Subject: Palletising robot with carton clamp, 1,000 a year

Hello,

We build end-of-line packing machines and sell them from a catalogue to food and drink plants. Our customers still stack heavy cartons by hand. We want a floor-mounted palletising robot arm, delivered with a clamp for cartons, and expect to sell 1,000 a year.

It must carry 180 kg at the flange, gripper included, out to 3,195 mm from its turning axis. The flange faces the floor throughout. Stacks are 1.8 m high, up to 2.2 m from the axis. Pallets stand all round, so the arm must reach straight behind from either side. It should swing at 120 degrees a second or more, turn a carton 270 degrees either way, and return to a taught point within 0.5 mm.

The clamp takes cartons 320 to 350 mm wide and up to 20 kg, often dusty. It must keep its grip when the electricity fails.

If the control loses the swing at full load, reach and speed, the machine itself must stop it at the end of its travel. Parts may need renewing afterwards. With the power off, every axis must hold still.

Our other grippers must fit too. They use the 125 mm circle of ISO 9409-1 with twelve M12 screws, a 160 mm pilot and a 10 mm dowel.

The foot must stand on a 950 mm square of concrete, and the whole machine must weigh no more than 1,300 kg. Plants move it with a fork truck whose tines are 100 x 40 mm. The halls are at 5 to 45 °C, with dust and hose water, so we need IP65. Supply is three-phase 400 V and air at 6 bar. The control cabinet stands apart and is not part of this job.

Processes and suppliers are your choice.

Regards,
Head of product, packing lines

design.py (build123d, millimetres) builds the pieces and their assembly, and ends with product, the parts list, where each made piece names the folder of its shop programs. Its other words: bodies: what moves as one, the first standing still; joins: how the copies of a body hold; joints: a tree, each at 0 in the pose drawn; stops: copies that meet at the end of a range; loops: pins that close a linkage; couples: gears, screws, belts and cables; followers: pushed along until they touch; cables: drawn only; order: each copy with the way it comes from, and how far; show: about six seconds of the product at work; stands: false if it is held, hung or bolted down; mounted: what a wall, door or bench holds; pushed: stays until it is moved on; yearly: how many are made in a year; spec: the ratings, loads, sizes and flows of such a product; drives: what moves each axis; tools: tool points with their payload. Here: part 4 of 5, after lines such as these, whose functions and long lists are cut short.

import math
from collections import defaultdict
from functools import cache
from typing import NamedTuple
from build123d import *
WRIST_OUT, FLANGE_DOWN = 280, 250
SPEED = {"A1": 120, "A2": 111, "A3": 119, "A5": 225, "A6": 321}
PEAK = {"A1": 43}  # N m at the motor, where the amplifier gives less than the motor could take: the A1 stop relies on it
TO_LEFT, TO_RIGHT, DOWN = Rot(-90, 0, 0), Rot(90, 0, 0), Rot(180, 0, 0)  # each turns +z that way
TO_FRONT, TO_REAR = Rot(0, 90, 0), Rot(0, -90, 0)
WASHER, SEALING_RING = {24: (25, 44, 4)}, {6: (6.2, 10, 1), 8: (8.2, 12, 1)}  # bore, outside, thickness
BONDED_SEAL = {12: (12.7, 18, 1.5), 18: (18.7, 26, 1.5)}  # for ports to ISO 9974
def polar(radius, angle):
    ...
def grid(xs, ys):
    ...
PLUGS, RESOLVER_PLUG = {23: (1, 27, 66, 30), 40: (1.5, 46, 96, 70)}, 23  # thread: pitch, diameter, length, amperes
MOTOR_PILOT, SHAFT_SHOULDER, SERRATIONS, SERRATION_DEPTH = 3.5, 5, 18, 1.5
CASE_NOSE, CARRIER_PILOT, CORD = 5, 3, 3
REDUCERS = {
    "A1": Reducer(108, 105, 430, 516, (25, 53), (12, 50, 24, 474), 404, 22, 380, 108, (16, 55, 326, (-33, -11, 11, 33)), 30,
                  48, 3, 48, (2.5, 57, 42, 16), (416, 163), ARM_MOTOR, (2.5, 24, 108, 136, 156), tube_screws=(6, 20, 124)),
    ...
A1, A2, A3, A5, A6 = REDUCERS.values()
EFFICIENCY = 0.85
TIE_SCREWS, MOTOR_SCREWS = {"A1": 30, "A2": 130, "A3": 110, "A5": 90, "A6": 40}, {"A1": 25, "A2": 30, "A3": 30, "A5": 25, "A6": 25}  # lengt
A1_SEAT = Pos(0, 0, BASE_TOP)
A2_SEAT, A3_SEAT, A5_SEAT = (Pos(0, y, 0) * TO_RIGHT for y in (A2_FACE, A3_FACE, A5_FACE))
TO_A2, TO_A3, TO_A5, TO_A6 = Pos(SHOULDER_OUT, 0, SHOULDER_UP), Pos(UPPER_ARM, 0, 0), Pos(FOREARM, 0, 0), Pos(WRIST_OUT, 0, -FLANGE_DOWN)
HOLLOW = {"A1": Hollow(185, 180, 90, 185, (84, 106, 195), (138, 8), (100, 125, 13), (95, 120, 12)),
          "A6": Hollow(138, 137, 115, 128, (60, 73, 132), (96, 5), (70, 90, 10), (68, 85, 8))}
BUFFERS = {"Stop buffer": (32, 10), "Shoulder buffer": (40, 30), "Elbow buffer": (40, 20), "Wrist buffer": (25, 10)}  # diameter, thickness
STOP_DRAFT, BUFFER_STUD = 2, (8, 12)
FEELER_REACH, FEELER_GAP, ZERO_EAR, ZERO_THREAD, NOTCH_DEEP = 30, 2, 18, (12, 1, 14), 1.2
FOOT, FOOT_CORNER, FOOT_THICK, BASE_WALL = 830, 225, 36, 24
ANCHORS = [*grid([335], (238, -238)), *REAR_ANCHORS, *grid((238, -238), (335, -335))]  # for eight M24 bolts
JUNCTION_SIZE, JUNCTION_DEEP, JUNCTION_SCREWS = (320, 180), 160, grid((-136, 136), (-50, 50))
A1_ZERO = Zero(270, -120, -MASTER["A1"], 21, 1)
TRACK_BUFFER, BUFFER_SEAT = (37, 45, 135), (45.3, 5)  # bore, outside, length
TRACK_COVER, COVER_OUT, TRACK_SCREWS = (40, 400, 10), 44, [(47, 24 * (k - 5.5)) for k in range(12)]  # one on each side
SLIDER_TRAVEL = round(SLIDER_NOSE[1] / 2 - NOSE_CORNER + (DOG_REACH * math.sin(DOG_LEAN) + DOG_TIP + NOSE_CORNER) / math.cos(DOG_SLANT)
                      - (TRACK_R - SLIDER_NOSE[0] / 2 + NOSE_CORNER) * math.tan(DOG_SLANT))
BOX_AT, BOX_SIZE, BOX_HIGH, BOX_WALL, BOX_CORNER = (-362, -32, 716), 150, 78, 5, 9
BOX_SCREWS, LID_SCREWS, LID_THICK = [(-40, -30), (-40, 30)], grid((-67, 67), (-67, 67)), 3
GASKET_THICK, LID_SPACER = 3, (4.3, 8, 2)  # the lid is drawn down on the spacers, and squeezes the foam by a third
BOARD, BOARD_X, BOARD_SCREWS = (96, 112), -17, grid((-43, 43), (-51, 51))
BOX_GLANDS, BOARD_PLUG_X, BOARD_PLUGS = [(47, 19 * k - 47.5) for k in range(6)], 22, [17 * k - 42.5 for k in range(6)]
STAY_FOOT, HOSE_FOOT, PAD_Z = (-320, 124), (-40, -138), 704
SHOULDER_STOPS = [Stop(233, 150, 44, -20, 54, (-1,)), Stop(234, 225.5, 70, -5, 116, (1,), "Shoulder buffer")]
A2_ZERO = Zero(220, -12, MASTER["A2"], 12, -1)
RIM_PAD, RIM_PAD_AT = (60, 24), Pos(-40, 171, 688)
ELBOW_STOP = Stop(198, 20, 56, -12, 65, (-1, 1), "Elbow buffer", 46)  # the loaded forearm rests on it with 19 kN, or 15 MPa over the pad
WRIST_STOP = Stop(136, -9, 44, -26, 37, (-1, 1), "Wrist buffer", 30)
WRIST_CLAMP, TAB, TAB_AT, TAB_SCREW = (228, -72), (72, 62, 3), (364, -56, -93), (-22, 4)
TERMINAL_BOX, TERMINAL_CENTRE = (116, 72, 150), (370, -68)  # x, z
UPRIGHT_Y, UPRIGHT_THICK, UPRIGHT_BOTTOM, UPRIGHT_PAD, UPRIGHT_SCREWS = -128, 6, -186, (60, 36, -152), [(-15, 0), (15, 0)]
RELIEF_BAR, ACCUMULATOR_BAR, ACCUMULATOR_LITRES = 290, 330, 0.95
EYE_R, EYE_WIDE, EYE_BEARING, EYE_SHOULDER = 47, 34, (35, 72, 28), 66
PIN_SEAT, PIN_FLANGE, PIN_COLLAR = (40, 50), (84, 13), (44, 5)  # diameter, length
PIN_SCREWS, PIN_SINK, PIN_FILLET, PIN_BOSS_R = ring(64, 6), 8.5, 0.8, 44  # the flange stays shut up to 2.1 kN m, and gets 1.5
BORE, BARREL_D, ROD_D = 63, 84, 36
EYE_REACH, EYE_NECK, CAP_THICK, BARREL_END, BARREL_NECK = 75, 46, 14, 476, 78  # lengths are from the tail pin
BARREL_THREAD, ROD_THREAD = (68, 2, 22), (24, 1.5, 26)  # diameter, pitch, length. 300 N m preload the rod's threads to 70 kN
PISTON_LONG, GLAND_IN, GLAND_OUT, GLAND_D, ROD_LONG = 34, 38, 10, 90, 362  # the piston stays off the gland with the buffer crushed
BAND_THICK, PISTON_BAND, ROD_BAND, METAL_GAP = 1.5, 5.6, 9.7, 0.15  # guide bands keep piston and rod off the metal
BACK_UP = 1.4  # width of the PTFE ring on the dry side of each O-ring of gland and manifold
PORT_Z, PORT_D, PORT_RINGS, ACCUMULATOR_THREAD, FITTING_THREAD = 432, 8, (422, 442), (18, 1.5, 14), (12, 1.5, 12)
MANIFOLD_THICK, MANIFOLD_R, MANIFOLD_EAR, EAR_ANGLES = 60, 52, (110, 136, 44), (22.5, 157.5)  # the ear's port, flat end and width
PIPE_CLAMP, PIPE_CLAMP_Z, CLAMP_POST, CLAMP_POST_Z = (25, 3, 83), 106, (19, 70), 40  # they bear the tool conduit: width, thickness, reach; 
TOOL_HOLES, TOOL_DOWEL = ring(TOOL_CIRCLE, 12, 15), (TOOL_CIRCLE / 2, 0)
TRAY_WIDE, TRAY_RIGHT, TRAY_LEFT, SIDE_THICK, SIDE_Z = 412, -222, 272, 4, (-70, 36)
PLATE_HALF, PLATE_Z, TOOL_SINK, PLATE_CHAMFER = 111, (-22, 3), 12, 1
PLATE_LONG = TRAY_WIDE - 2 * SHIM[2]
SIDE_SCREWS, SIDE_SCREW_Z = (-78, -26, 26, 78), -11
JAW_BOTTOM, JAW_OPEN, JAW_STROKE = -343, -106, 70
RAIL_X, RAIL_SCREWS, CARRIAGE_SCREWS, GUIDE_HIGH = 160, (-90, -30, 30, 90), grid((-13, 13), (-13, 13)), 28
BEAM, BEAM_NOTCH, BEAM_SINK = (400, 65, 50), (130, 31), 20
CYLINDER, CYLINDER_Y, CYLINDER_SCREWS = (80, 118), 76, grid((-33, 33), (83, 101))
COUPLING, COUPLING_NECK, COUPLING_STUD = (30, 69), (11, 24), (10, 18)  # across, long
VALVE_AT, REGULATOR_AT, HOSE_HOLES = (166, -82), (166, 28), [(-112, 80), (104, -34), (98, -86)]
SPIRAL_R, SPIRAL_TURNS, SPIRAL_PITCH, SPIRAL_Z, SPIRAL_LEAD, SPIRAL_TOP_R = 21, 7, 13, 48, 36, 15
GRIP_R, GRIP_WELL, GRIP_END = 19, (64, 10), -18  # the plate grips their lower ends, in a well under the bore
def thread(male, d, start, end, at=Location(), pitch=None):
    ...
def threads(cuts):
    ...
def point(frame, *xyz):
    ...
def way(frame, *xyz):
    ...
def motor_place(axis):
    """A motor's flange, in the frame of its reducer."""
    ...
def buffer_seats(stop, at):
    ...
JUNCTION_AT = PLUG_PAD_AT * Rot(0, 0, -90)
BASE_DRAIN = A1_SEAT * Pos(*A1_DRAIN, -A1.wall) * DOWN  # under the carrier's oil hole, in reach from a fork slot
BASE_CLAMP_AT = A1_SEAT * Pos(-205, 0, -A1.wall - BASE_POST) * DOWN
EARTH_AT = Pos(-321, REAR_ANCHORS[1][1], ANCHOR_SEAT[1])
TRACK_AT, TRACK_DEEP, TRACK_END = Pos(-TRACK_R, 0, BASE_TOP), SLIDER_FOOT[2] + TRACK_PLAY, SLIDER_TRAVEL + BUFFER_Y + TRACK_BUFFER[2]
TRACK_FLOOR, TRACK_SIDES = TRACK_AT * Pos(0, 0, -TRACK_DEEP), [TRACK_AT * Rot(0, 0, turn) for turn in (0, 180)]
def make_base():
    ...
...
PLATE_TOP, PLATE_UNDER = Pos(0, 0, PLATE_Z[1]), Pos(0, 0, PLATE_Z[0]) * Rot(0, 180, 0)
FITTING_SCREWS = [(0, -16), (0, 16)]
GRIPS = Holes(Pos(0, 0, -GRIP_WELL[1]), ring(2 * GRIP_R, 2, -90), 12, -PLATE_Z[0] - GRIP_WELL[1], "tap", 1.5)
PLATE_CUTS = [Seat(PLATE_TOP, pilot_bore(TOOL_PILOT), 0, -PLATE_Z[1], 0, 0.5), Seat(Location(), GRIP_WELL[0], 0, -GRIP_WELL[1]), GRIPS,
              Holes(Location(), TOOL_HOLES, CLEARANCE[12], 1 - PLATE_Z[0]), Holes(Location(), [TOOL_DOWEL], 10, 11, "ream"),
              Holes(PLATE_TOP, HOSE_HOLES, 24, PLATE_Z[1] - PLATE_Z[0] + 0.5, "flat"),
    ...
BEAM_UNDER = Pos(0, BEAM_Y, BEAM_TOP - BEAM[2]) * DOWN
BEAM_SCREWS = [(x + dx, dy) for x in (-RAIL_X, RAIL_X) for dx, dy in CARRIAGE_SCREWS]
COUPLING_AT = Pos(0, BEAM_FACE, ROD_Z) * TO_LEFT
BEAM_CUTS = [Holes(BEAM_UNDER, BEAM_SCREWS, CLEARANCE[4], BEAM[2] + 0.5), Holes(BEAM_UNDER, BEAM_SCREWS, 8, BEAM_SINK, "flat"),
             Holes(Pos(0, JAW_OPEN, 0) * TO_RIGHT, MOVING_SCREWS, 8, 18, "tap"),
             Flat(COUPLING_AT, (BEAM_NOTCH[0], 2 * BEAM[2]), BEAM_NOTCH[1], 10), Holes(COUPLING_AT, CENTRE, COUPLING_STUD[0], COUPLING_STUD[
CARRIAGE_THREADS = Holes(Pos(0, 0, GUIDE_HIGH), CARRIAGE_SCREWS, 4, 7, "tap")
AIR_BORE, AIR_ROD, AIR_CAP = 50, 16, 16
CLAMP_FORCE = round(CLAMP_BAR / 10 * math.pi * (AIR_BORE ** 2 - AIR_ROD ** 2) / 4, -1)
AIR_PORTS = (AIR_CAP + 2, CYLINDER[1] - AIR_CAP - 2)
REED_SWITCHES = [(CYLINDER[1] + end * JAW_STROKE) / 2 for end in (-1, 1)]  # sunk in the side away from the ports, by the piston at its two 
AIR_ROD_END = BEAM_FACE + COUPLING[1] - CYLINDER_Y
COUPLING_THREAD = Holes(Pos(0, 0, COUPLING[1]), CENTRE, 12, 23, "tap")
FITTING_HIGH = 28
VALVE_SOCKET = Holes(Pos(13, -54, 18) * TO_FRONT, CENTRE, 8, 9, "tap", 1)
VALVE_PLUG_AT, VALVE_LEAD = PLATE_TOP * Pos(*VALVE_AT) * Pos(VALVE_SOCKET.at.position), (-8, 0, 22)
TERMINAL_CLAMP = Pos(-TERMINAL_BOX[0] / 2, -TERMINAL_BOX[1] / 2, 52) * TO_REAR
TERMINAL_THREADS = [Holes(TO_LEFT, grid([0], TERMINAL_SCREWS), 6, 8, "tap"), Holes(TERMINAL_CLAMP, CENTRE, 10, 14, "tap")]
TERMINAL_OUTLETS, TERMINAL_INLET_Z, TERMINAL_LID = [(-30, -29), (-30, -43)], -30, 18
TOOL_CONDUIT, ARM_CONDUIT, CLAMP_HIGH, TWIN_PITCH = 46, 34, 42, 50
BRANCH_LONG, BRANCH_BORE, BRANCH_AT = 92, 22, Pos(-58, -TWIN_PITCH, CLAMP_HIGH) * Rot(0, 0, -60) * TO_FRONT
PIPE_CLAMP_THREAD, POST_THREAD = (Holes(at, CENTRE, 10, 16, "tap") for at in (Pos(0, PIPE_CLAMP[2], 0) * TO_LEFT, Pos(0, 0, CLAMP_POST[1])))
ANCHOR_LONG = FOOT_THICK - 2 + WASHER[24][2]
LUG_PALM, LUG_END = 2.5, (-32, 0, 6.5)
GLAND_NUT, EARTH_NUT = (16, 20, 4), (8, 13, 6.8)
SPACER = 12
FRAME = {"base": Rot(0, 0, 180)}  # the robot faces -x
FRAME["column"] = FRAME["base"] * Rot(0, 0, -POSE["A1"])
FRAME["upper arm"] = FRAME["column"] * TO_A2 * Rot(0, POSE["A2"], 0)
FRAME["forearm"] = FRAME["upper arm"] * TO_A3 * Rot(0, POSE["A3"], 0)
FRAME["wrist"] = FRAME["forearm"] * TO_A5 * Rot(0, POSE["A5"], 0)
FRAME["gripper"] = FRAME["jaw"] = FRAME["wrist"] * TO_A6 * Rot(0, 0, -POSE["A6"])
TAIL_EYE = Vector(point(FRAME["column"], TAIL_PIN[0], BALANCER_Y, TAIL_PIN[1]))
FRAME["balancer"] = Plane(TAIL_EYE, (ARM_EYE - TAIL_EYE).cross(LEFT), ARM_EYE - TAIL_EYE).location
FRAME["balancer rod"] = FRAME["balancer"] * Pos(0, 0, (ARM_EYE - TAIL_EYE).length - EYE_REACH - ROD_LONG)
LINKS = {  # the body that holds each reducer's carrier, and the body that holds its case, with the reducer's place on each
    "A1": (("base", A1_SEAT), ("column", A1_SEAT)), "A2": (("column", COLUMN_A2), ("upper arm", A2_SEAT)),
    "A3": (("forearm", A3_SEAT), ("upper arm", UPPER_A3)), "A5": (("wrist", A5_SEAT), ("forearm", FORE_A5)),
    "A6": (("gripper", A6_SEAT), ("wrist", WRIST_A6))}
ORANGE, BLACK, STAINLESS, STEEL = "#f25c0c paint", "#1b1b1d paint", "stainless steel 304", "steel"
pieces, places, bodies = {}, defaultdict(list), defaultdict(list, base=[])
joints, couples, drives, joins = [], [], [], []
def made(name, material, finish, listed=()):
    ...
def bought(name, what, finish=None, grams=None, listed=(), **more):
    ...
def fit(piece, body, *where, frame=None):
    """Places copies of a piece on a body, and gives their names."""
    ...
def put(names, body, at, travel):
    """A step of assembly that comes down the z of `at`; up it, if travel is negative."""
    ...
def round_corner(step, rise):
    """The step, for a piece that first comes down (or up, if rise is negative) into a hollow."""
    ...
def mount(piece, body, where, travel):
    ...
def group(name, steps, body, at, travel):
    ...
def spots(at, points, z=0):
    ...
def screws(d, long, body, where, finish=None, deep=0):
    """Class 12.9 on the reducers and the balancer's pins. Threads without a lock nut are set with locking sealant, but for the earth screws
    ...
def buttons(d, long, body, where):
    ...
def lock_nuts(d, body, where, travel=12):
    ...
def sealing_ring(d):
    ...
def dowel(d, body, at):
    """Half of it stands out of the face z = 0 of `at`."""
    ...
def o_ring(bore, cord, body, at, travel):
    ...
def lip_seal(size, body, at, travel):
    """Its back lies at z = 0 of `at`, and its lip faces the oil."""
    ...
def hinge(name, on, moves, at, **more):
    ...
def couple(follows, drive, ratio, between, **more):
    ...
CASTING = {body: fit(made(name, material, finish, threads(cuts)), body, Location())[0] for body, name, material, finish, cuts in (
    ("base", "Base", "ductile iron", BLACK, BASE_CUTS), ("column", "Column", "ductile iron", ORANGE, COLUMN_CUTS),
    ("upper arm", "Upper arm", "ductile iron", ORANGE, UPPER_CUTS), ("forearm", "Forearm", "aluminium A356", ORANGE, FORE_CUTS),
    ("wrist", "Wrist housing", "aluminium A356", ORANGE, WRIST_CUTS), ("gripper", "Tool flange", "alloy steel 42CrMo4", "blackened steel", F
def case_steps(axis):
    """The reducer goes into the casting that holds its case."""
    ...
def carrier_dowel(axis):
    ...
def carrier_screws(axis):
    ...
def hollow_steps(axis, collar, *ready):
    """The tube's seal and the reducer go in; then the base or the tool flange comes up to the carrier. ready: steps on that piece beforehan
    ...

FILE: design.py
def trailing_stop_steps():
    body, slider = "base", "trailing stop"
    at = TRACK_FLOOR * Pos(0, 0, RUNNING)
    bench = [{"put": fit(made("Trailing stop", "alloy steel 42CrMo4", "blackened steel"), slider, at, frame=body)}]
    for end in SLIDER_ENDS:
        tube = fit(made("Track buffer", "structural steel S355", "zinc steel"), slider, at * end * Pos(0, 0, -BUFFER_SEAT[1]), frame=body)
        bench.append(put(tube, body, at * end, 30))
        joins.append([*tube, "Trailing stop-1", "glue"])  # retaining compound
    joints.append({"name": slider, "type": "slide", "on": body, "moves": slider, "at": point(FRAME[body] * TRACK_AT, 0, 0, -TRACK_DEEP / 2),
                   "axis": way(FRAME[body], 0, 1, 0), "range": [-SLIDER_TRAVEL, SLIDER_TRAVEL]})
    return [*group("slider", bench, body, TRACK_AT, 60), mount(made("Track cover", "wear steel 450 HB", "blackened steel"), body, TRACK_SIDES, 60),
            screws(10, 30, body, [spot for side in TRACK_SIDES for spot in spots(side, TRACK_SCREWS, TRACK_COVER[2])])]


def motor_frame(axis):
    body, at = LINKS[axis][bool(REDUCERS[axis].offset)]
    return body, at * motor_place(axis)


def motor_steps(axis):
    """The motor gets its pinion on the bench, and goes in with it."""
    unit, motor, (body, at), shaft = REDUCERS[axis], REDUCERS[axis].motor, motor_frame(axis), pinion(axis)
    (front, _, rear, brake, resolver), name = motor_bays(motor), f"{axis} rotor"
    what = f"AC servo motor, frame {motor.frame}, 400 V {motor.rating}, with shaft seal, 24 V brake, resolver and thermistor"
    part = lambda kind, share, finish=STEEL, **more: bought(f"{motor.name} {kind}", what, finish, 1000 * motor.kg * share, **more)
    fixed = fit(part("stator", 0.42, "copper"), body, at) + fit(part("housing", 0.23, BLACK, listed=socket_threads(motor)), body, at)
    fixed += fit(part("bearing", 0.015), body, at * Pos(0, 0, front), at * Pos(0, 0, rear))
    fixed += fit(part("brake", 0.11, "blackened steel"), body, at * Pos(0, 0, brake)) + fit(part("resolver", 0.01, "brass"), body, at * Pos(0, 0, resolver))
    seat = LINKS[axis][bool(unit.offset)][1]
    meshed = seat * Pos(motor_place(axis).position) * (Rot(0, 0, HOLLOW[axis].bearing_angle) * DOWN if unit.offset else Location())
    rotor = fit(part("rotor", 0.2, listed=threads([tie_thread(motor)])), name, meshed * DOWN, frame=body)
    gear_shaft = fit(made(f"{axis} pinion", "case-hardening steel 16MnCr5", STEEL), name, meshed, frame=body)
    long = TIE_SCREWS[axis]
    copper = fit(sealing_ring(motor.tie), name, meshed * Pos(0, 0, shaft.end), frame=body)  # keeps the oil out of the pinion's bore
    tie = fit(bought(f"Screw M{motor.tie}x{long}", f"ISO4762 M{motor.tie}x{long}"), name, meshed * Pos(0, 0, shaft.end + SEALING_RING[motor.tie][2]), frame=body)
    hinge(name, body, name, FRAME[body] * seat * Pos((motor_place(axis) * Pos(0, 0, rear / 2)).position))
    if unit.offset:
        couple(name, f"{axis} centre gear", -unit.ratio / (unit.pins * unit.gears[2] / unit.gears[1]), [gear_shaft[0], f"{axis} centre gear-1"])
    else:
        couple(name, f"{axis} crank 1", -unit.gears[2] / unit.gears[1], [gear_shaft[0], f"{axis} crankshaft-1"])
    drives.append({"joint": axis, "by": [fixed[0], rotor[0]], "rated": round(motor.stall * unit.ratio * EFFICIENCY, -1),
                   "peak": round(PEAK.get(axis, motor.peak) * unit.ratio * EFFICIENCY, -1), "speed": SPEED[axis], "brake": True})
    seal = [] if unit.offset else [lip_seal(motor.seal, body, at * Pos(0, 0, -MOTOR_PILOT - 4), 30)]
    bench = [{"put": fixed + rotor}, o_ring(motor.pilot + 3, 2, body, at * Pos(0, 0, 0.8), -60), put(gear_shaft, body, at, -60), put(copper, body, at, -10), put(tie, body, at, -long - 5)]
    kinds = (("Power", motor.plug, f"6 poles 630 V {PLUGS[motor.plug][3]} A"), ("Resolver", RESOLVER_PLUG, "12 poles"))
    plugs = [mount(bought(f"{kind} plug M{size}", f"M{size} {kind.lower()} plug, keyed, {poles}, with cable clamp", "nickel", size ** 2 / 4, [thread(False, size, 0, 10, pitch=PLUGS[size][0])]),
                   body, [at * socket], 14) for (kind, size, poles), socket in zip(kinds, socket_places(motor))]
    if axis == "A1":  # the lower one first: down into the well, then on to the socket
        plugs = [round_corner(plug, 200) for plug in plugs[::-1]]
    return [*seal, *group(f"{axis} motor", bench, body, at, shaft.end + 200), screws(motor.screw, MOTOR_SCREWS[axis], body, spots(at, motor.holes, motor.flange)), *plugs]


MANIFOLD_AT = Pos(0, 0, MANIFOLD_Z) * Rot(0, 0, -EAR_ANGLES[0])
BALANCER_CLAMPS = [Pos(0, 0, PIPE_CLAMP_Z) * PIPE_CLAMP_THREAD.at * Rot(0, 0, -65), MANIFOLD_AT * CLAMP_POST_AT * POST_THREAD.at * Rot(0, 0, -110)]


def backed_ring(seal, at, travel):
    """The back-up ring goes against the groove's dry flank, and the O-ring beside it."""
    (d, z, dry), (root, start, end) = seal, cord_room(*seal)
    name = bought(f"Back-up ring {d}", f"PTFE back-up ring {root:g} x {d} x {BACK_UP}, scarf cut, 400 bar", "white plastic", material="PTFE", flexible=True)
    return [mount(name, "balancer", [at * Pos(0, 0, start if dry < 0 else end - BACK_UP)], travel), o_ring(d - 5, CORD, "balancer", at * Pos(0, 0, z), travel)]


def balancer_steps():
    body, rod, here = "balancer", "balancer rod", Location()
    fine = lambda male, size, start, end: thread(male, size[0], start, end, pitch=size[1])
    eye = made("Balancer eye", "alloy steel 42CrMo4", BLACK, threads(EYE_CUTS))
    roller = "sealed spherical roller bearing {} x {} x {}, C 88 kN".format(*EYE_BEARING)
    pin = made("Balancer pin", "alloy steel 42CrMo4", "blackened steel", threads([PIN_THREAD]))
    ends, seats = [(body, Rot(0, 0, 180)), (rod, Pos(0, 0, ROD_LONG + EYE_REACH) * DOWN)], [("column", TAIL_PIN_AT), ("upper arm", ARM_PIN_AT)]
    nipple = bought("Grease nipple", "grease nipple DIN 71412 A M6", "zinc steel", 3, [thread(True, 6, 0, -5)])
    eyes = [[mount(eye, on, [at], -40),
             put(fit(bought("Eye bearing", roller, STEEL, 370), on, at * TO_LEFT) + fit(bought("Eye bearing inner ring", roller, STEEL, 150), link, at * TO_LEFT, frame=on), on, at * TO_RIGHT, 40),
             mount(nipple, on, [at * NIPPLE_AT], 10)] for (on, at), (link, _) in zip(ends, seats)]
    pins = [step for on, at in seats for step in (mount(pin, on, [at], 60), screws(8, 20, on, spots(at, PIN_SCREWS, PIN_FLANGE[1] - PIN_SINK)))]
    pins += [mount(made("Thrust ring", "acetal (POM)", "black plastic"), on, [at * Pos(0, 0, PIN_FLANGE[1])], 40) for on, at in seats]
    joins.extend([[f"Eye bearing-{k}", f"Balancer eye-{k}", "press"] for k in (1, 2)] + [["Balancer pin-1", "Column-1", "press"], ["Balancer pin-2", "Upper arm-1", "press"]])
    seal = lambda name, what: bought(name, what, "#2a5cb0 plastic", material="TPU")
    band = lambda name, wide: bought(name, f"PTFE-bronze guide tape {wide} x {BAND_THICK}", "#6a5638 plastic", material="PTFE", flexible=True)
    gland, long = Pos(0, 0, GLAND_Z), ROD_THREAD[2]
    sealed = lambda at: MANIFOLD_AT * at * Pos(0, 0, BONDED_SEAL[12][2])
    piston = [{"put": fit(made("Balancer rod", "alloy steel 42CrMo4", "chrome", [fine(True, ROD_THREAD, 0, -long), fine(True, ROD_THREAD, ROD_LONG, ROD_LONG + long)]), rod, here)},
              o_ring(ROD_THREAD[0] - 2.5, 2, rod, Pos(0, 0, -ROD_THREAD[1]), -30),
              mount(made("Balancer piston", "ductile iron", STEEL, threads(PISTON_CUTS)), rod, [here], -40),
              mount(seal("Piston seal", f"polyurethane U-cup piston seal {BORE}, 400 bar"), rod, [Pos(0, 0, PISTON_SEAL_Z)], -30),
              *(mount(band("Piston guide band", PISTON_BAND), rod, [Pos(0, 0, z)], -40) for z in PISTON_BANDS[::-1])]
    head = [{"put": fit(made("Balancer gland", "ductile iron", BLACK, [fine(True, BARREL_THREAD, 0, -BARREL_THREAD[2])]), body, gland)},
            *backed_ring(GLAND_SEAL, gland, -20),
            mount(seal("Rod seal", f"polyurethane U-cup rod seal {ROD_D}, 400 bar"), body, [gland * Pos(0, 0, ROD_SEAL_Z) * DOWN], 40),
            mount(band("Rod guide band", ROD_BAND), body, [gland * Pos(0, 0, ROD_BAND_Z)], -20),
            mount(seal("Rod wiper", f"polyurethane wiper {ROD_D}"), body, [gland * Pos(0, 0, WIPER_Z)], 20)]
    pipe_clamp = mount(bought("Pipe clamp", f"two-screw pipe clip {BARREL_D} with a boss M10", BLACK, 260, PIPE_CLAMP_THREAD.threads()), body, [Pos(0, 0, PIPE_CLAMP_Z)], -60)
    joins.append([*pipe_clamp["put"], "Balancer barrel-1", "clamp"])
    cylinder = [
        {"put": fit(made("Balancer barrel", "structural steel S355", BLACK, [fine(False, BARREL_THREAD, BARREL_START, BARREL_START + NUT_DEEP), fine(False, BARREL_THREAD, BARREL_END, BARREL_END - NUT_DEEP)]), body, here)},
        *(step for port_seal in PORT_SEALS for step in backed_ring(port_seal, here, 70)),
        mount(made("Balancer manifold", "aluminium 7075-T6", BLACK, threads(MANIFOLD_CUTS)), body, [MANIFOLD_AT], 80),
        *group("piston and rod", piston, body, here, 400), *group("gland", head, body, here, 260), pipe_clamp,
        mount(made("Balancer cap", "alloy steel 42CrMo4", BLACK, [fine(True, ROD_THREAD, EYE_REACH, EYE_REACH - long), fine(True, BARREL_THREAD, BARREL_START, BARREL_START + BARREL_THREAD[2]), *threads(CAP_CUTS)]), body, [here], -40),
        mount(bought("Breather", "hooded breather M10 x 1 with a sintered bronze filter", "nickel", 10, [fine(True, VENT_THREAD, 0, -VENT_THREAD[2])]), body, [CAP_BACK * Pos(0, VENT_R)], 15),
        *eyes[0], *eyes[1],
        *(mount(bought(f"Bonded seal M{d}", "bonded seal {} x {} x {}, steel with an NBR lip".format(*BONDED_SEAL[d]), "zinc steel"), body, [MANIFOLD_AT * at], 10)
          for (d, _, _), ports in MANIFOLD_PORTS for at in ports),
        mount(bought("Accumulator", f"diaphragm accumulator {ACCUMULATOR_LITRES} l, {ACCUMULATOR_BAR} bar, nitrogen", BLACK, 4000, [fine(True, ACCUMULATOR_THREAD, 0, -ACCUMULATOR_THREAD[2])]), body, [sealed(at) for at in ACCUMULATOR_SEATS], 30),
        mount(bought("Gauge", "pressure gauge 40, 0 to 400 bar", "black plastic", 120, [fine(True, FITTING_THREAD, 0, -FITTING_THREAD[2])]), body, [sealed(GALLERY_ENDS[0])], 20),
        mount(bought("Filling valve", f"filling valve with bursting disc, {RELIEF_BAR} bar", "zinc steel", 90, [fine(True, FITTING_THREAD, 0, -FITTING_THREAD[2])]), body, [sealed(GALLERY_ENDS[1])], 20)]
    faces = [(on, at * Pos(0, 0, PIN_SHOULDER + EYE_BEARING[2])) for on, at in seats]
    keep = [step for on, at in faces for step in (mount(made("Pin retainer", "mild steel S235", "blackened steel"), on, [at], 20), screws(12, 25, on, [at * Pos(0, 0, RETAINER[1])]))]
    slide, drawn = way(FRAME[body], 0, 0, 1), (FRAME[rod].position - TAIL_EYE).length
    travel = [math.ceil(BARREL_START + BARREL_THREAD[2] + PISTON_LONG - drawn), math.floor(GLAND_Z - GLAND_IN - drawn)]  # from cap to gland; A2 uses -68 to 192
    hinge("balancer swing", "column", body, FRAME[body] * TO_LEFT)
    joints.append({"name": "balancer stroke", "type": "slide", "on": body, "moves": rod, "at": point(FRAME[body], 0, 0, BARREL_END), "axis": slide, "range": travel})
    return [*pins, *group("balancer", cylinder, "column", TO_RIGHT, 300), *keep,
            mount("Clamp post", body, [MANIFOLD_AT * CLAMP_POST_AT], 30), *(mount("Conduit clamp", body, [at], 30) for at in BALANCER_CLAMPS)]


J_OUTSIDE = JUNCTION_AT * Pos(0, 0, JUNCTION_DEEP + LID_SPACER[2] + J_THICK)
STUD_AT = J_OUTSIDE * Pos(*EARTH_STUD)
STUD_LUGS = [STUD_AT * Pos(0, 0, -J_THICK - k * LUG_PALM) * DOWN * Rot(0, 0, turn) for k, turn in enumerate((90, -90))]  # for the socket and for the upper arm
SOCKET_EARTH = J_OUTSIDE * Pos(SOCKETS["Motor socket"][0], 0) * earth_terminal(SOCKETS["Motor socket"][1])
OUTER_LUG = STUD_AT * Pos(0, 0, EARTH_NUT[2]) * Rot(0, 0, 30)
BOARD_AT = Pos(BOX_AT) * Pos(BOARD_X, 0, BOX_FLOOR - 1 + SPACER)


def gland_piece(d, screened=False):
    if screened:
        return bought(f"EMC gland M{d}", f"EMC cable gland M{d} x 1.5, nickel-plated brass, with a spring round the screen", "nickel", 14, [thread(True, d, 0, -8, pitch=1.5)])
    if d == 20:
        return bought("Gland M20", "cable gland M20 x 1.5 for 10 to 14", "black plastic", 12, [thread(True, d, 0, -8, pitch=1.5)])
    return bought(f"Gland M{d}", f"GLAND M{d}")


def gasket_steps(name, body, rim, screw_holes):
    """The foam is closed-cell."""
    return [mount(made(name, "foam", "black rubber"), body, [rim], 20), mount(bought("Lid spacer", "spacer ring 4.3 x 8 x 2", STAINLESS), body, spots(rim, screw_holes), 20)]

def junction_steps():
    body = "base"
    box = [{"put": fit(made("Junction box", "aluminium A356", BLACK, threads(JUNCTION_CUTS)), body, JUNCTION_AT)},
           *(mount(gland_piece(d, line == "data"), body, [JUNCTION_AT * Pos(x, y) * DOWN], 15) for line, (d, x, y) in J_GLANDS.items())]
    lid = [{"put": fit(made("Junction lid", "steel DC01", BLACK), body, J_OUTSIDE * Pos(0, 0, -J_THICK))}]
    for (name, (x, _, pitch)), what in zip(SOCKETS.items(), ("size 24B, 690 V 70 A, five motors and brakes", "size 6B, 24 V and data")):
        holes = spots(J_OUTSIDE, socket_screws(x, pitch))
        lid += [mount(bought(name, f"heavy-duty bulkhead socket {what}, IP65", "light grey paint", 3 * pitch), body, [J_OUTSIDE * Pos(x, 0)], 30),
                screws(4, 12, body, [at * Pos(0, 0, 4) for at in holes]), lock_nuts(4, body, [at * Pos(0, 0, -J_THICK) * DOWN for at in holes])]
    lid += [mount(gland_piece(16), body, spots(J_OUTSIDE, TOOL_INLETS), 20),
            mount(bought("Gland nut", "gland lock nut M16 x 1.5", "nickel", 4, [thread(False, 16, 0, 4, pitch=1.5)]), body, spots(J_OUTSIDE, TOOL_INLETS, -J_THICK - 4), -15)]
    lug = bought("Earth lug", "tubular cable lug 16 mm2, M8", "nickel", 9, material="copper")  # the paint is masked under each
    lid += [*(mount(lug, body, [at], 20) for at in STUD_LUGS), screws(8, 30, body, [STUD_LUGS[-1] * Pos(0, 0, LUG_PALM)]),
            mount(bought("Nut M8", "ISO4032 M8", STAINLESS), body, [STUD_AT], 30), mount(lug, body, [OUTER_LUG], 30), lock_nuts(8, body, [OUTER_LUG * Pos(0, 0, LUG_PALM)], 20)]
    return [*group("junction box", box, body, JUNCTION_AT, 60), mount(sealing_ring(8), body, spots(JUNCTION_AT, JUNCTION_SCREWS, BOX_FLOOR - 1), JUNCTION_DEEP),
            screws(8, 20, body, spots(JUNCTION_AT, JUNCTION_SCREWS, BOX_FLOOR), deep=JUNCTION_DEEP),
            *gasket_steps("Junction gasket", body, JUNCTION_AT * Pos(0, 0, JUNCTION_DEEP), J_LID_SCREWS),
            *group("junction lid", lid, body, JUNCTION_AT, 40), screws(4, 12, body, spots(J_OUTSIDE, J_LID_SCREWS)),
            *(step for on, at, deep in ((body, EARTH_AT, 20), ("upper arm", UPPER_EARTH_AT, 220)) for step in (mount(lug, on, [at], deep), screws(8, 16, on, [at * Pos(0, 0, LUG_PALM)], deep=deep)))]


def converter_steps():
    body, box, lid = "column", Pos(BOX_AT), Pos(BOX_AT) * Pos(0, 0, BOX_HIGH + LID_SPACER[2])
    spacer = bought("Board spacer", "hexagon spacer M3 x 12, male and female", "brass", 2, [thread(True, 3, 0, -4.5), thread(False, 3, SPACER, SPACER - 8)])
    bench = [{"put": fit(made("Converter box", "aluminium A356", "dark grey paint", threads(BOX_CUTS)), body, box)},
             mount(gland_piece(12, screened=True), body, [at * DOWN for at in spots(box, BOX_GLANDS)], 15)]
    stay, bracket = Pos(*STAY_FOOT, PAD_Z + STRIP / 2) * Rot(0, 0, 90), Pos(*HOSE_FOOT, PAD_Z + BRACKET_THICK / 2) * Rot(0, 0, 90)
    return [*group("converter box", bench, body, box, 60),
            mount(sealing_ring(6), body, spots(box, BOX_SCREWS, BOX_FLOOR - 1), 90), screws(6, 16, body, spots(box, BOX_SCREWS, BOX_FLOOR), deep=BOX_HIGH),
            mount(spacer, body, spots(BOARD_AT, BOARD_SCREWS, -SPACER), 90), mount(made("Converter board", "FR4", "green plastic"), body, [BOARD_AT], 90),
            screws(3, 6, body, spots(BOARD_AT, BOARD_SCREWS, BOARD_THICK), deep=BOX_HIGH),
            mount(made("Box stay", STAINLESS, STAINLESS), body, [stay], 120), buttons(6, 12, body, [stay * Pos(0, 0, STRIP / 2)]), buttons(5, 10, body, [box * STAY_AT * Pos(0, 0, STRIP)]),
            *gasket_steps("Lid gasket", body, box * Pos(0, 0, BOX_HIGH), LID_SCREWS),
            mount(made("Converter lid", STAINLESS, STAINLESS), body, [lid], 20), screws(4, 12, body, spots(lid, LID_SCREWS, LID_THICK)),
            mount(made("Hose bracket", STAINLESS, STAINLESS), body, [bracket], 40), buttons(6, 12, body, [bracket * Pos(0, 0, BRACKET_THICK / 2)]),
            mount(bought("Grommet", f"open grommet for a {GROMMET} hole", "black rubber", 4, material="rubber NBR"), body, [bracket * HOSE_BRACKET.place(*HOSE_BRACKET.holes[1][:3])], 15)]


def fitting_steps():
    """Oil plugs, zeroing cartridges, buffers and conduit clamps, by the body that they go on."""
    plug = bought("Oil plug", "magnetic taper plug DIN 906 M16 x 1.5", ORANGE, 14, [thread(True, 16, 1, -9, pitch=1.5)])
    drain = bought("Drain plug", "magnetic taper plug DIN 906 M10 x 1", ORANGE, 4, [thread(True, 10, 1, -7, pitch=1)])
    zero = bought("Zero cartridge", "gauge cartridge M12 x 1 with feeler and protective cap", "nickel", 45, [thread(True, ZERO_THREAD[0], 0, -ZERO_THREAD[2], pitch=ZERO_THREAD[1])])
    buffers = lambda stop, at: (bought(stop.buffer, "polyurethane buffer {} x {} on a steel stud M8".format(*BUFFERS[stop.buffer]), "#e8e2d0 plastic", 2.5 * BUFFERS[stop.buffer][1],
                                       [thread(True, BUFFER_STUD[0], 0, -BUFFER_STUD[1])]), buffer_seats(stop, at))
    clamp = bought("Conduit clamp", "swivelling conduit holder NW 36 with stud M10", "black plastic", 90, [thread(True, 10, 0, -13)])
    small = bought("Harness clamp", "swivelling conduit holder NW 29 with stud M10", "black plastic", 70, [thread(True, 10, 0, -13)])
    twin = bought("Twin clamp", "swivelling conduit holder NW 36 and NW 29 with stud M10", "black plastic", 140, [thread(True, 10, 0, -13)])
    branch = bought("Branch clamp", "conduit holder NW 36 and NW 29 with stud M10 and a Y-piece NW 17", "black plastic", 190, [thread(True, 10, 0, -13)])
    post = bought("Clamp post", f"hexagon spacer M10 x {CLAMP_POST[1]}, male and female", "blackened steel", 165, [thread(True, 10, 0, -15), *POST_THREAD.threads()])
    table = {"base": [(plug, [BASE_DRAIN]), (clamp, [BASE_CLAMP_AT])],
             "column": [(plug, COLUMN_PORTS), (zero, [A1_SEAT * A1_ZERO.seat, COLUMN_A2 * A2_ZERO.seat]), *(buffers(stop, COLUMN_A2) for stop in SHOULDER_STOPS),
                        (post, [SKIRT_POST_AT]), (small, [WELL_CLAMP_AT, SKIRT_CLAMP_AT]), (clamp, [TAIL_CLAMP_AT])],
             "upper arm": [(plug, [*UPPER_PORTS, A2_SEAT * CASE_DRAINS[A2], UPPER_A3 * CASE_DRAINS[A3]]), (clamp, UPPER_CLAMP_SEATS)],
             "forearm": [(plug, FORE_PORTS), (zero, [at * gauge.seat for gauge, at in FORE_ZEROS]), buffers(ELBOW_STOP, A3_SEAT), (branch, FORE_CLAMP_SEATS[:1]), (twin, FORE_CLAMP_SEATS[1:])],
             "wrist": [(plug, WRIST_PORTS), (drain, [WRIST_A6 * A6_DRAIN_AT]), buffers(WRIST_STOP, A5_SEAT), (small, [WRIST_CLAMP_AT])]}
    steps = {body: [mount(piece, body, [at], 35) for piece, where in rows for at in where] for body, rows in table.items()}
    for at, run in zip(INNER_CLAMP_SEATS, (-130, 130)):  # in through the nearer window
        turn = Rot(*(FRAME["upper arm"] * at).orientation)
        steps["upper arm"].append({"put": fit(small, "upper arm", at), "path": [point(turn, *move) for move in ((0, 0, 16), (run, 0, 0), (0, 0, -160))]})
    return steps


def anchor_steps():
    parts = [(bought("Washer M24", "ISO7089 M24", "zinc steel"), 0), (bought("Anchor bolt", "hexagon bolt M24 of a floor anchor", "zinc steel", 330, [thread(True, 24, 0, -ANCHOR_LONG)]), WASHER[24][2])]
    return [{"put": fit(part, "base", Pos(x, y, FOOT_THICK - 2 + z)), "path": [[0, 0, ANCHOR_LONG + 8], point(FRAME["base"], x, y, 0)]} for x, y in ANCHORS for part, z in parts]


CYLINDER_AT = Pos(0, CYLINDER_Y, ROD_Z) * Rot(0, 0, 180) * TO_RIGHT
TERMINAL_AT = Pos(TERMINAL_CENTRE[0], UPRIGHT_Y - UPRIGHT_THICK, TERMINAL_CENTRE[1])


def terminal_steps():
    body = "wrist"
    bench = [{"put": fit(made("Upright", STAINLESS, STAINLESS), body, Pos(0, UPRIGHT_Y, 0) * TO_RIGHT)},
             put(fit(bought("Terminal box", "terminal box 150 x 116 x 72, 24 V, with brass inserts, clamping grommets, plug-in terminals and an air coupling", "#dcdcd4 plastic", 420, threads(TERMINAL_THREADS)), body, TERMINAL_AT), body, TO_RIGHT, 20),
             buttons(6, 12, body, spots(TERMINAL_AT * TO_LEFT, grid([0], TERMINAL_SCREWS), UPRIGHT_THICK)), mount("Conduit clamp", body, [TERMINAL_AT * TERMINAL_CLAMP], 30)]
    return [*group("terminal box", bench, body, TO_RIGHT, 40), screws(6, 20, body, spots(UPRIGHT_SEAT, UPRIGHT_SCREWS, UPRIGHT_THICK)),
            mount(made("Label tab", STAINLESS, STAINLESS), body, [Pos(TAB_AT)], 20), buttons(5, 10, body, [TAB_SEAT * Pos(0, 0, TAB[2])])]


MOVING_JAW_AT, FIXED_JAW_AT = Pos(0, JAW_OPEN, 0) * TO_RIGHT, Pos(0, TRAY_LEFT, 0) * Rot(0, 0, 180) * TO_RIGHT


def jaw_steps(name, sheet, body, at, holes):
    """Two panels, each with its rubber face."""
    steps = []
    for k, x in enumerate(PANEL_XS, 1):
        panel = fit(made(name, STAINLESS, STAINLESS), body, at * Pos(x, JAW_BOTTOM + sheet.wide / 2))
        pad = mount(made("Jaw pad", "rubber NR", "dark grey rubber"), body, [at * Pos(x, JAW_PAD_Z, -JAW_PAD[2])], -20)
        joins.append([*pad["put"], *panel, "glue"])
        steps += group(f"{name.lower()} {k}", [{"put": panel}, pad], body, at, 40)
    return [*steps, buttons(8, 20, body, spots(at, holes, PANEL))]


def gripper_steps():
    """The clamp is built and tried on the bench, and goes on to the flange as one unit."""
    body, here, across = "gripper", Location(), Rot(0, 0, 90)
    guide, air = "profile rail guide size 15, 220 long", f"compact air cylinder {AIR_BORE} x {JAW_STROKE}, double acting, with two reed switches"
    rail, carriage = bought("Guide rail", guide, STEEL, 320), bought("Guide carriage", guide, STEEL, 180, threads([CARRIAGE_THREADS]))
    guides = [PLATE_UNDER * Pos(x, 0) for x in (-RAIL_X, RAIL_X)]
    under = [{"put": fit(made("Gripper plate", "aluminium 6061-T6", "aluminium", threads(PLATE_CUTS)), body, here)}, dowel(10, body, Pos(*TOOL_DOWEL)),
             *(mount(rail, body, [at], 30) for at in guides), screws(4, 16, body, [at * Pos(0, y, 9.5) for at in guides for y in RAIL_SCREWS]),
             *(put(fit(carriage, "jaw", at * Pos(0, BEAM_Y)), body, TO_RIGHT, 80) for at in guides)]
    joins.append([under[1]["put"][0], "Gripper plate-1", "press"])
    ram = [{"put": fit(made("Jaw beam", "aluminium 6061-T6", "aluminium", threads(BEAM_CUTS)), "jaw", here)},
           mount(bought("Rod coupling", "self-aligning rod coupling M12 to M10, floats 1 mm and 4 degrees, 5 kN", "zinc steel", 200,
                        [thread(True, COUPLING_STUD[0], 0, -COUPLING_STUD[1]), *COUPLING_THREAD.threads()]), "jaw", [COUPLING_AT], 60),
           put(fit(bought("Air cylinder", air, "aluminium", 1100), body, CYLINDER_AT)
               + fit(bought("Air piston", air, "chrome", 350, [thread(True, 12, AIR_ROD_END, AIR_ROD_END - 20)]), "jaw", CYLINDER_AT), body, CYLINDER_AT, 40)]
    side = made("Side plate", STAINLESS, STAINLESS)
    sides = [Plane.YZ.offset(x).location for x in (TRAY_WIDE / 2, -TRAY_WIDE / 2 - SIDE_THICK)]
    frame = [{"put": fit(side, body, sides[0])}, put(fit(made("Left deck", STAINLESS, STAINLESS), body, across), body, TO_REAR, 20),
             put(fit(made("Right deck", STAINLESS, STAINLESS), body, across), body, TO_REAR, 20), mount(side, body, sides[1:], -20)]
    joins.extend([f"{deck} deck-1", f"Side plate-{k}", "weld"] for deck in ("Left", "Right") for k in (1, 2))  # TIG fillets
    joints.append({"name": "jaw", "type": "slide", "on": body, "moves": "jaw", "at": point(FRAME[body], 0, BEAM_Y, ROD_Z), "axis": way(FRAME[body], 0, 1, 0), "range": [0, JAW_STROKE]})
    drives.append({"joint": "jaw", "by": ["Air cylinder-1", "Air piston-1"], "rated": CLAMP_FORCE, "peak": CLAMP_FORCE, "speed": 200})
    shims = [Plane.YZ.offset(x).location * Pos(0, SIDE_SCREW_Z) for x in (PLATE_LONG / 2, -TRAY_WIDE / 2)]
    valve = [{"put": fit(bought("Air valve", "5/2 solenoid valve 24 V 2 W", "aluminium", 220, VALVE_SOCKET.threads()), body, PLATE_TOP * Pos(*VALVE_AT))},  # without current it clamps
             put(fit(bought("Valve plug", "angled plug M8 x 1, keyed, 24 V, with cable clamp", "#f08a24 plastic", 15, [thread(True, 8, 0, -7, TO_FRONT, 1)]), body, VALVE_PLUG_AT), body, TO_FRONT, 20)]
    under += [*group("tray", frame, body, here, 120),
              put(fit(made("Tray shim", STAINLESS, STAINLESS), body, *shims), body, here, 60), *group("valve", valve, body, here, 50),
              mount(bought("Air regulator", f"pressure regulator G1/8, 0.2 to {CLAMP_BAR} bar, with non-return valve", "light grey plastic", 130), body, [PLATE_TOP * Pos(*REGULATOR_AT)], 50),
              screws(4, 35, body, [at for centre in (VALVE_AT, REGULATOR_AT) for at in spots(PLATE_TOP * Pos(*centre), FITTING_SCREWS, FITTING_HIGH)]),
              *(buttons(8, 20, body, spots(Rot(0, 0, turn) * Pos(TRAY_WIDE / 2 + SIDE_THICK, 0, SIDE_SCREW_Z) * TO_FRONT, grid([0], SIDE_SCREWS))) for turn in (0, 180))]
    union = bought("Hose union", "push-in bulkhead union for 6 mm hose, M12 x 1.5", "nickel", 14, [thread(True, 12, 0, -8, pitch=1.5)])
    under += [*(mount(piece, body, [at], 30) for piece, at in zip((gland_piece(12), union), GRIPS.places())),
              *group("ram", ram, body, here, -110), screws(4, 35, "jaw", spots(BEAM_UNDER, BEAM_SCREWS, -BEAM_SINK), deep=BEAM_SINK),
              screws(6, 90, body, spots(PLATE_UNDER, CYLINDER_SCREWS, CYLINDER[0])),
              *jaw_steps("Moving jaw", MOVING_JAW, "jaw", MOVING_JAW_AT, MOVING_SCREWS), *jaw_steps("Fixed jaw", FIXED_JAW, body, FIXED_JAW_AT, FIXED_SCREWS),
              round_corner(lock_nuts(8, body, [at * DOWN for at in spots(FIXED_JAW_AT, FIXED_SCREWS, -DECK)], DECK_RETURN + 5), JAW_BOTTOM - 20)]
    halves = {side: screws(12, 25, body, [at for at in spots(PLATE_UNDER, TOOL_HOLES, -TOOL_SINK) if side * at.position.X > 0]) for side in (-1, 1)}
    return [*group("gripper", under, body, here, -40),  # the screws pass up beside the piston rod
            *({"put": step["put"], "path": [[0, 0, -28], [2 * v for v in way(FRAME[body], side, 0, 0)], [0, 0, JAW_BOTTOM]]} for side, step in halves.items())]


fittings = fitting_steps()
turret = [{"put": [CASTING["column"]]}, *hollow_steps("A1", "Harness collar", *trailing_stop_steps()), *fittings["base"], *fittings["column"],
          buttons(6, 12, "column", [RIM_PAD_AT]), carrier_dowel("A2")]
upper_arm = [{"put": [CASTING["upper arm"]]}, *case_steps("A2"), *case_steps("A3"), *fittings["upper arm"]]
forearm = [{"put": [CASTING["forearm"]]}, *case_steps("A5"), *fittings["forearm"], carrier_dowel("A3")]
wrist = [{"put": [CASTING["wrist"]]}, *hollow_steps("A6", "Hose collar"), *fittings["wrist"], carrier_dowel("A5"), *motor_steps("A6")]
order = [{"group": "turret", "steps": turret}, {"put": ["@turret"]}, *motor_steps("A1"),
         *group("upper arm", upper_arm, "column", TO_RIGHT, 400), *carrier_screws("A2"), *motor_steps("A2"),
         *group("forearm", forearm, "column", TO_LEFT, 200), *carrier_screws("A3"), *motor_steps("A3"),
         *group("wrist", wrist, "column", TO_LEFT, 200), *carrier_screws("A5"), *motor_steps("A5"),
         *balancer_steps(), *junction_steps(), *converter_steps(), *terminal_steps(), *gripper_steps(), *anchor_steps()]


# ================================================================ harness
def cable(d, finish, *stops):
    """Each stop is a body, a point in its frame and, where it matters, the direction there."""
    at = [Vector(point(FRAME[stop[0]], *stop[1])) for stop in stops]
    chords = [(b - a).normalized() for a, b in zip(at, at[1:])]
    ways = [way(FRAME[stop[0]], *stop[2]) if stop[2:] else list((chords[max(k - 1, 0)] + chords[min(k, len(chords) - 1)]).normalized()) for k, stop in enumerate(stops)]
    return {"d": d, "finish": finish, "through": [[stop[0], list(p), w] for stop, p, w in zip(stops, at, ways)]}


def along(body, *points):
    return [(body, p) for p in points]


def plug_end(axis, k):
    body, at = motor_frame(axis)
    motor = REDUCERS[axis].motor
    socket = at * socket_places(motor)[k]
    return body, point(socket, 0, 0, PLUGS[RESOLVER_PLUG if k else motor.plug][2]), way(socket, 0, 0, -1)


def at_lug(body, at, run=-1):
    return body, point(at, *LUG_END), way(at, run, 0, 0)


def riser(line, angle=None):
    """From the junction box through its gland and the holder in the base, round a loose loop and up the A1 tube. angle: its place round the bundle's middle.
    Between the holders in base and column 1.2 m lie free, so that A1 twists the torsion cables (180 degrees a metre) by 155."""
    (x, y), (_, *gland) = (0, 0) if angle is None else polar(BUNDLE_R, angle), J_GLANDS[line]
    start = point(J_OUTSIDE, *gland, 20) if line in ("tool", "air") else point(J_OUTSIDE, SOCKETS["Data socket" if line == "data" else "Motor socket"][0], gland[1], -16)
    held, _, high = point(BASE_CLAMP_AT, 0, 0, CLAMP_HIGH)
    loop = [(held - 14, 0, high, 0, 0), (held + 14, 0, high, 0, 0), *BASE_LOOP]
    first = [at_lug("base", STUD_LUGS[1]), *along("base", *(point(STUD_AT, *p) for p in ((3, -60, -44), (14, -26, -90))))] if line == "earth" else [("base", start, AHEAD)]
    return [*first, *(("base", point(JUNCTION_AT, *gland, z), AHEAD) for z in (10, -30)),
            *(("base", point(at, 0, -y, x), way(at, *AHEAD)) for at in (Pos(*p) * Rot(0, 0, heading) * Rot(0, dip, 0) for *p, heading, dip in loop)),
            ("base", (x, y, BASE_LOOP[-1][2] + BASE_LOOP[-1][0]), UP), ("column", (x, y, 450), UP)]


def from_board(k):
    """From a connector of the converter board, over its edge and down through a gland."""
    plug, gland = Vector(point(BOARD_AT, BOARD_PLUG_X, BOARD_PLUGS[k], BOARD_THICK)), Vector(BOX_AT) + Vector(BOX_GLANDS[k])
    half = Vector(gland.X - plug.X, gland.Y - plug.Y) / 2
    arch = [Plane(plug + half + Vector(0, 0, 12), half).location * Rot(0, angle, 0) for angle in range(0, 181, 45)]
    return [("column", tuple(plug), UP), *(("column", point(at, -half.length, 0, 0), way(at, *UP)) for at in arch), ("column", (gland.X, gland.Y, gland.Z - 26), DOWNWARD)]


def clamped(body, at, ring_number=0, run=1):
    return body, point(at, 0, -ring_number * TWIN_PITCH, CLAMP_HIGH), way(at, run, 0, 0)


def spiral(k, step):
    """A point of a spiral line, in steps of an eighth of a turn. Three more steps at each end bend it on to the axis's direction."""
    wound = min(max(step, 0), 8 * SPIRAL_TURNS)
    lead, sweep = (step - wound) / 3, math.degrees(SPIRAL_LEAD / SPIRAL_R)
    run, rise = polar(1, 90 - 90 * lead)
    radius = SPIRAL_R - (SPIRAL_R - (GRIP_R if lead < 0 else SPIRAL_TOP_R)) * lead ** 2
    return *polar(radius, 180 * k - 90 + 45 * wound + sweep * (1 + run)), SPIRAL_Z + SPIRAL_PITCH * wound / 8 + math.copysign(SPIRAL_LEAD * (1 - rise), lead)


def to_gripper(k):
    """Out of the terminal box, and down the wrist's bore as a spiral to its grip in the plate."""
    x, y, z = point(TERMINAL_AT, *TERMINAL_OUTLETS[k], TERMINAL_BOX[2] / 2)
    stops = [("wrist", (x, y, z - 6), UP), ("wrist", (x, y + 4, z + 26)), ("wrist", (x - 8, -88, 84 + 11 * k)), ("wrist", (WRIST_OUT + 8 * k - 4, 4 - 8 * k, -30), DOWNWARD)]
    for step in range(8 * SPIRAL_TURNS + 3, -3, -1):
        p, heading = Vector(spiral(k, step)), tuple(Vector(spiral(k, step - 0.1)) - Vector(spiral(k, step + 0.1)))
        stops.append(("wrist", point(TO_A6, *p), heading) if step > 4 * SPIRAL_TURNS else ("gripper", tuple(p), heading))
    return [*stops, *(("gripper", (*GRIPS.points[k], z), DOWNWARD) for z in (SPIRAL_Z - SPIRAL_LEAD, GRIP_END))]


def into_terminal(k):
    x, y, z = point(TERMINAL_AT, -TERMINAL_BOX[0] / 2, TERMINAL_OUTLETS[k][1], TERMINAL_INLET_Z)
    return [("wrist", (x - 4, y, z), AHEAD), ("wrist", (x + 12, y, z), AHEAD)]


AHEAD, UP, DOWNWARD = (1, 0, 0), (0, 0, 1), (0, 0, -1)
RUBBER, CONDUIT, HOSE, EARTH = "black rubber", "#202022 plastic", "#1e62c8 plastic", "#b8c020 plastic"
BUNDLE_R, BASE_LOOP = 15, [(-60, 80, 150, 55, 16), (80, 160, 105, 0, 12), (160, 80, 80, -90, 8), (80, 0, 70, 180, 0)]  # x, y, z, heading, dip
TO_ARM = [clamped("column", WELL_CLAMP_AT), *along("column", (-141, -150, 516), (-195, -255, 450), (-140, -345, 388)), clamped("column", SKIRT_CLAMP_AT), ("column", (205, -385, 460)),
          *along("upper arm", (-12, -385, 65), (58, -342, 6)), *(clamped("upper arm", INNER_CLAMP_SEATS[0] * Pos(dx, 0)) for dx in (-12, 16))]
TO_ELBOW = [*TO_ARM, *(clamped("upper arm", INNER_CLAMP_SEATS[1] * Pos(dx, 0)) for dx in (-12, 12)), ("upper arm", (1354, -375, -33)),
            *along("forearm", (97, -366, 64), (211, -268, 89)), clamped("forearm", FORE_CLAMP_SEATS[0] * Pos(-BRANCH_LONG, 0), 1)]
TO_A3_MOTOR = [*TO_ELBOW, *(("forearm", point(FORE_CLAMP_SEATS[0] * BRANCH_AT, 0, 0, z), way(FORE_CLAMP_SEATS[0] * BRANCH_AT, *UP)) for z in (34, 46))]
TO_WRIST = [*TO_ELBOW, *(clamped("forearm", at, 1) for at in FORE_CLAMP_SEATS), ("forearm", (1166, -222, 1)),
            *along("wrist", (74, -226, 7), (176, -195, -16), (222, -139, -41)), clamped("wrist", WRIST_CLAMP_AT)]

# Holders under the tail and on the balancer bear the tool conduit. Only the bow that A2 needs hangs free, and it stays well over the skirt.
TO_TOOL = [clamped("column", TAIL_CLAMP_AT), *along("column", (-546, -117, 517), (-542, -238, 551)), ("balancer", (-39, 105, 30)), *(clamped("balancer", at) for at in BALANCER_CLAMPS),
           ("column", (251, -438, 575), (1, 0, 0.4)), ("column", (307, -440, 613), (1, 0, 1)), ("upper arm", (56, -448, -55), (1, 0, -0.7)),
           *(clamped("upper arm", at) for at in UPPER_CLAMP_SEATS), ("upper arm", (1305, -504, -32)),
           *along("forearm", (114, -499, 77), (217, -402, 140), (338, -227, 131)), *(clamped("forearm", at) for at in FORE_CLAMP_SEATS), ("forearm", (1148, -253, 70)),
           *along("wrist", (74, -233, 140), (212, -191, 110)), clamped("wrist", TERMINAL_AT * TERMINAL_CLAMP, run=-1), clamped("wrist", TERMINAL_AT * TERMINAL_CLAMP * Pos(-29, 0), run=-1)]

# Rails, all from the control cabinet, which is left out and holds their fuses. Its two-channel stop circuit cuts the amplifiers and the brake supply.
#   Motor power, 3 x 400 V from five servo amplifiers, through the motor socket (70 A a contact), each motor by its own cable:
#       A2 19 A, 48 at peak, A3 15 A, 38 at peak, and A1 15 A, 24 at peak: 4 mm2 and 70 A plugs. A5 and A6 8 A, 23 at peak: 1.5 mm2 and 30 A plugs.
#       The A1 amplifier can give no more than its 24 A, and trips by itself at 125 degrees a second: the A1 stop relies on both.
#   Brakes, 24 V 5 A, from the brake outputs: a pair in each motor's power cable.
#   Converter, 24 V 0.3 A, through the data socket and the data cable, which also carries its serial link.
#       The board excites each resolver with 4.9 V from an amplifier of its own, and reads it and the thermistor, by one cable of four screened pairs.
#       The outer screen ends in the box's EMC gland and the pairs' screens on the plug; the board's ground is bonded to the box by its four spacers.
#   Tool, 24 V 1 A, and air at 6 bar, through the two inlets and the thick conduit to the terminal box: valve coil and regulator.
#       Under the gripper plate the valve's cable forks, with a pair to each of the cylinder's two reed switches, which go to two inputs of the cabinet.
#   Earth: the cabinet's lead goes on the M8 stud in the junction lid. From there, 16 mm2 to the motor socket's earth terminal, to the base's foot and to the upper arm.
#       Column, forearm and wrist are earthed by the core in their motors' power cables.
# Inside a conduit, all cables are drawn on its middle line
cables = [
    cable(13, RUBBER, *riser("A1", 95), *along("column", (-48, 82, 542), (-149, 115, 569), (-291, 57, 591), (-319, 63, 667)), plug_end("A1", 0)),
    cable(14, RUBBER, *riser("A2"), *along("column", (70, 70, 560), (169, 99, 641), (228, 148, 738), (226, 204, 815), (228, 258, 812)), plug_end("A2", 0)),
    cable(13, RUBBER, *riser("A3", 150), *TO_A3_MOTOR,
          *along("forearm", (420, -170, -35), (350, -136, -72), (255, -105, -75), (155, -52, -108), (72, 10, -164), (62, 100, -176)), plug_end("A3", 0)),
    cable(9, RUBBER, *riser("A5", 198), *TO_WRIST, *along("wrist", (200, -20, -20), (150, -2, 35), (96, 22, 72), (60, 52, 87)), plug_end("A5", 0)),
    cable(9, RUBBER, *riser("A6", 238), *TO_WRIST, *along("wrist", (204, -26, -48), (160, -6, -38), (120, 35, -34), (108, 98, -41), (115, 124, -23)), plug_end("A6", 0)),
    cable(6, RUBBER, *riser("data", 40), *along("column", (-60, 70, 545), (-150, 98, 590), (-270, 70, 600)),
          *((body, p, tuple(-v for v in w)) for body, p, w in from_board(5)[::-1])),
    cable(6, RUBBER, *from_board(4), *along("column", (-313, 24, 657), (-285, 74, 660)), plug_end("A1", 1)),
    cable(6, RUBBER, *from_board(3), *along("column", (-285, 55, 570), (-180, 100, 545), (20, 95, 590), (165, 85, 665), (235, 140, 725), (238, 190, 775), (234, 222, 770)), plug_end("A2", 1)),
    *(cable(6, RUBBER, *from_board(k), *along("column", (-262, -92, 625 - 8 * k), (-150, -99, 612 - 8 * k), (-37, -69, 596 - 6 * k), (-19, -51, 548 - 3 * k)), *rest) for k, rest in enumerate((
        [*TO_A3_MOTOR, *along("forearm", (426, -170, -42), (354, -138, -82), (265, -105, -88), (171, -52, -115), (92, 10, -150), (84, 80, -135)), plug_end("A3", 1)],
        [*TO_WRIST, *along("wrist", (200, -20, -28), (150, -2, 27), (91, 2, 83), (48, 29, 102), (36, 50, 101)), plug_end("A5", 1)],
        [*TO_WRIST, *along("wrist", (205, -30, -48), (160, -16, -38), (112, 35, -34), (102, 98, -33), (115, 125, -15)), plug_end("A6", 1)]))),
    *(cable(8, finish, *riser(line, 320 - 40 * k),
            *along("column", (10 - 20 * k, 50, 590), (-28 - 14 * k, 112, 700), (-36 - 12 * k, 50, 795), (-35 - 11 * k, -39, 798)), ("column", (-35 - 10 * k, -80, 733), DOWNWARD),
            *along("column", (-70, -98, 640 + 10 * k), (-235, -100, 545 + 10 * k), (-280, -55, 495), (-298, -18 + 9 * k, 440), (-350, 24 + 9 * k, 440), (-400, 28 + 5 * k, 496)),
            *TO_TOOL, *into_terminal(k)) for k, (line, finish) in enumerate((("tool", RUBBER), ("air", HOSE)))),
    cable(ARM_CONDUIT, CONDUIT, clamped("column", WELL_CLAMP_AT * Pos(-16, 0)), *TO_ARM),  # parted in the upper arm, where the earth lead leaves it
    cable(ARM_CONDUIT, CONDUIT, clamped("upper arm", INNER_CLAMP_SEATS[0] * Pos(60, 0)), *TO_WRIST[len(TO_ARM):], clamped("wrist", WRIST_CLAMP_AT * Pos(16, 0))),
    cable(TOOL_CONDUIT, CONDUIT, clamped("column", TAIL_CLAMP_AT * Pos(-20, 0)), *TO_TOOL),
    cable(6, RUBBER, *to_gripper(0), ("gripper", (22, -22, -39), (1, -0.15, 0)), ("gripper", (54, -31, -39), (1, -0.6, 0)), ("gripper", (87, -68, -38), (0.55, -1, 0)),
          ("gripper", (*HOSE_HOLES[2], -14), UP), *along("gripper", (100, -108, 24), (122, -140, 40)), ("gripper", point(VALVE_PLUG_AT, *VALVE_LEAD), AHEAD)),
    *(cable(3, RUBBER, to_gripper(0)[-1], ("gripper", (-8 - 2 * k, -8 - 2 * k, -33), (-0.6, 1, 0)), *along("gripper", (-20 - 3 * k, 30, -28), (-31 - 3 * k, 54, -28), (-50 - 4 * k, 76, -32)),
            ("gripper", (-54 - 2 * k, CYLINDER_Y + z - 4, ROD_Z + 16), (0, 0.5, -1)), ("gripper", (-CYLINDER[0] / 2, CYLINDER_Y + z, ROD_Z), AHEAD)) for k, z in enumerate(REED_SWITCHES)),
    cable(6, HOSE, *to_gripper(1)),
    cable(6, "red plastic", to_gripper(1)[-1], ("gripper", (-22, 22, -39), (-1, 0.15, 0)), ("gripper", (-54, 31, -39), (-1, 0.6, 0)), ("gripper", (-95, 62, -38), (-1, 1, 0)),
          ("gripper", (*HOSE_HOLES[0], -12), UP), ("gripper", (-88, 95, 15), (1, 0.5, 0)), *(("gripper", (x, 105, 8), AHEAD) for x in (-40, 135)), ("gripper", (176, 64, 17), (0, -1, 0))),
    cable(6, "red plastic", ("gripper", (176, -8, 17)), ("gripper", (176, -56, 17))),
    *(cable(4, "red plastic", ("gripper", (122 + 10 * k, -64, 14), (0, 1, 0)), ("gripper", (118 + 4 * k, -44 + 6 * k, 12)), ("gripper", (108, -38 + 7 * k, -10), DOWNWARD),
            *along("gripper", (99 + 8 * k, -16, -39), (84 + 12 * k, 30 + 42 * k, -40)), ("gripper", (CYLINDER[0] / 2, CYLINDER_Y + AIR_PORTS[k], ROD_Z), (-1, 0, 0))) for k in range(2)),
    cable(7, EARTH, at_lug("base", EARTH_AT), *along("base", (-480, 266, 50), (-548, 214, 82)), at_lug("base", OUTER_LUG, 1)),
    cable(7, EARTH, at_lug("base", STUD_LUGS[0]), *(("base", point(SOCKET_EARTH, dx, 0, 0), way(STUD_AT, *AHEAD)) for dx in (-26, -EARTH_TERMINAL[0] / 2))),
    cable(7, EARTH, *riser("earth", 0), *TO_ARM, *along("upper arm", (266, -312, 30), (240, -272, 66), (160, -228, 70), (105, -202, 47)), at_lug("upper arm", UPPER_EARTH_AT, 1)),
]


def copies(piece, shape):
    return [at * shape for at in places[piece]]


if __name__ == "__main__":
    assembly = Compound(children=[
        *copies("Base", make_base()),  # Base
        *copies("Column", make_column()),  # Column
        *copies("Upper arm", make_upper_arm()),  # Upper arm
        *copies("Forearm", make_forearm()),  # Forearm
        *copies("Wrist housing", make_wrist_housing()),  # Wrist housing
        *copies("Tool flange", make_tool_flange()),  # Tool flange
        *copies("A1 cable tube", make_a1_cable_tube()),  # A1 cable tube
        *copies("A6 cable tube", make_a6_cable_tube()),  # A6 cable tube
        *copies("Hose collar", make_hose_collar()),  # Hose collar
        *copies("Harness collar", make_harness_collar()),  # Harness collar
        *copies("Trailing stop", make_trailing_stop()),  # Trailing stop
        *copies("Track buffer", make_track_buffer()),  # Track buffer
        *copies("Track cover", make_track_cover()),  # Track cover
        *copies("A3 screw plate", make_a3_screw_plate()),  # A3 screw plate
        *copies("A5 screw plate", make_a5_screw_plate()),  # A5 screw plate
        *copies("A6 pinion", make_a6_pinion()),  # A6 pinion
        *copies("A1 pinion", make_a1_pinion()),  # A1 pinion
        *copies("A2 pinion", make_a2_pinion()),  # A2 pinion
        *copies("A3 pinion", make_a3_pinion()),  # A3 pinion
        *copies("A5 pinion", make_a5_pinion()),  # A5 pinion
        *copies("Balancer eye", make_balancer_eye()),  # Balancer eye
        *copies("Balancer pin", make_balancer_pin()),  # Balancer pin
        *copies("Thrust ring", make_thrust_ring()),  # Thrust ring
        *copies("Balancer rod", make_balancer_rod()),  # Balancer rod
        *copies("Balancer piston", make_balancer_piston()),  # Balancer piston
        *copies("Balancer gland", make_balancer_gland()),  # Balancer gland
        *copies("Balancer barrel", make_balancer_barrel()),  # Balancer barrel
        *copies("Balancer manifold", make_balancer_manifold()),  # Balancer manifold
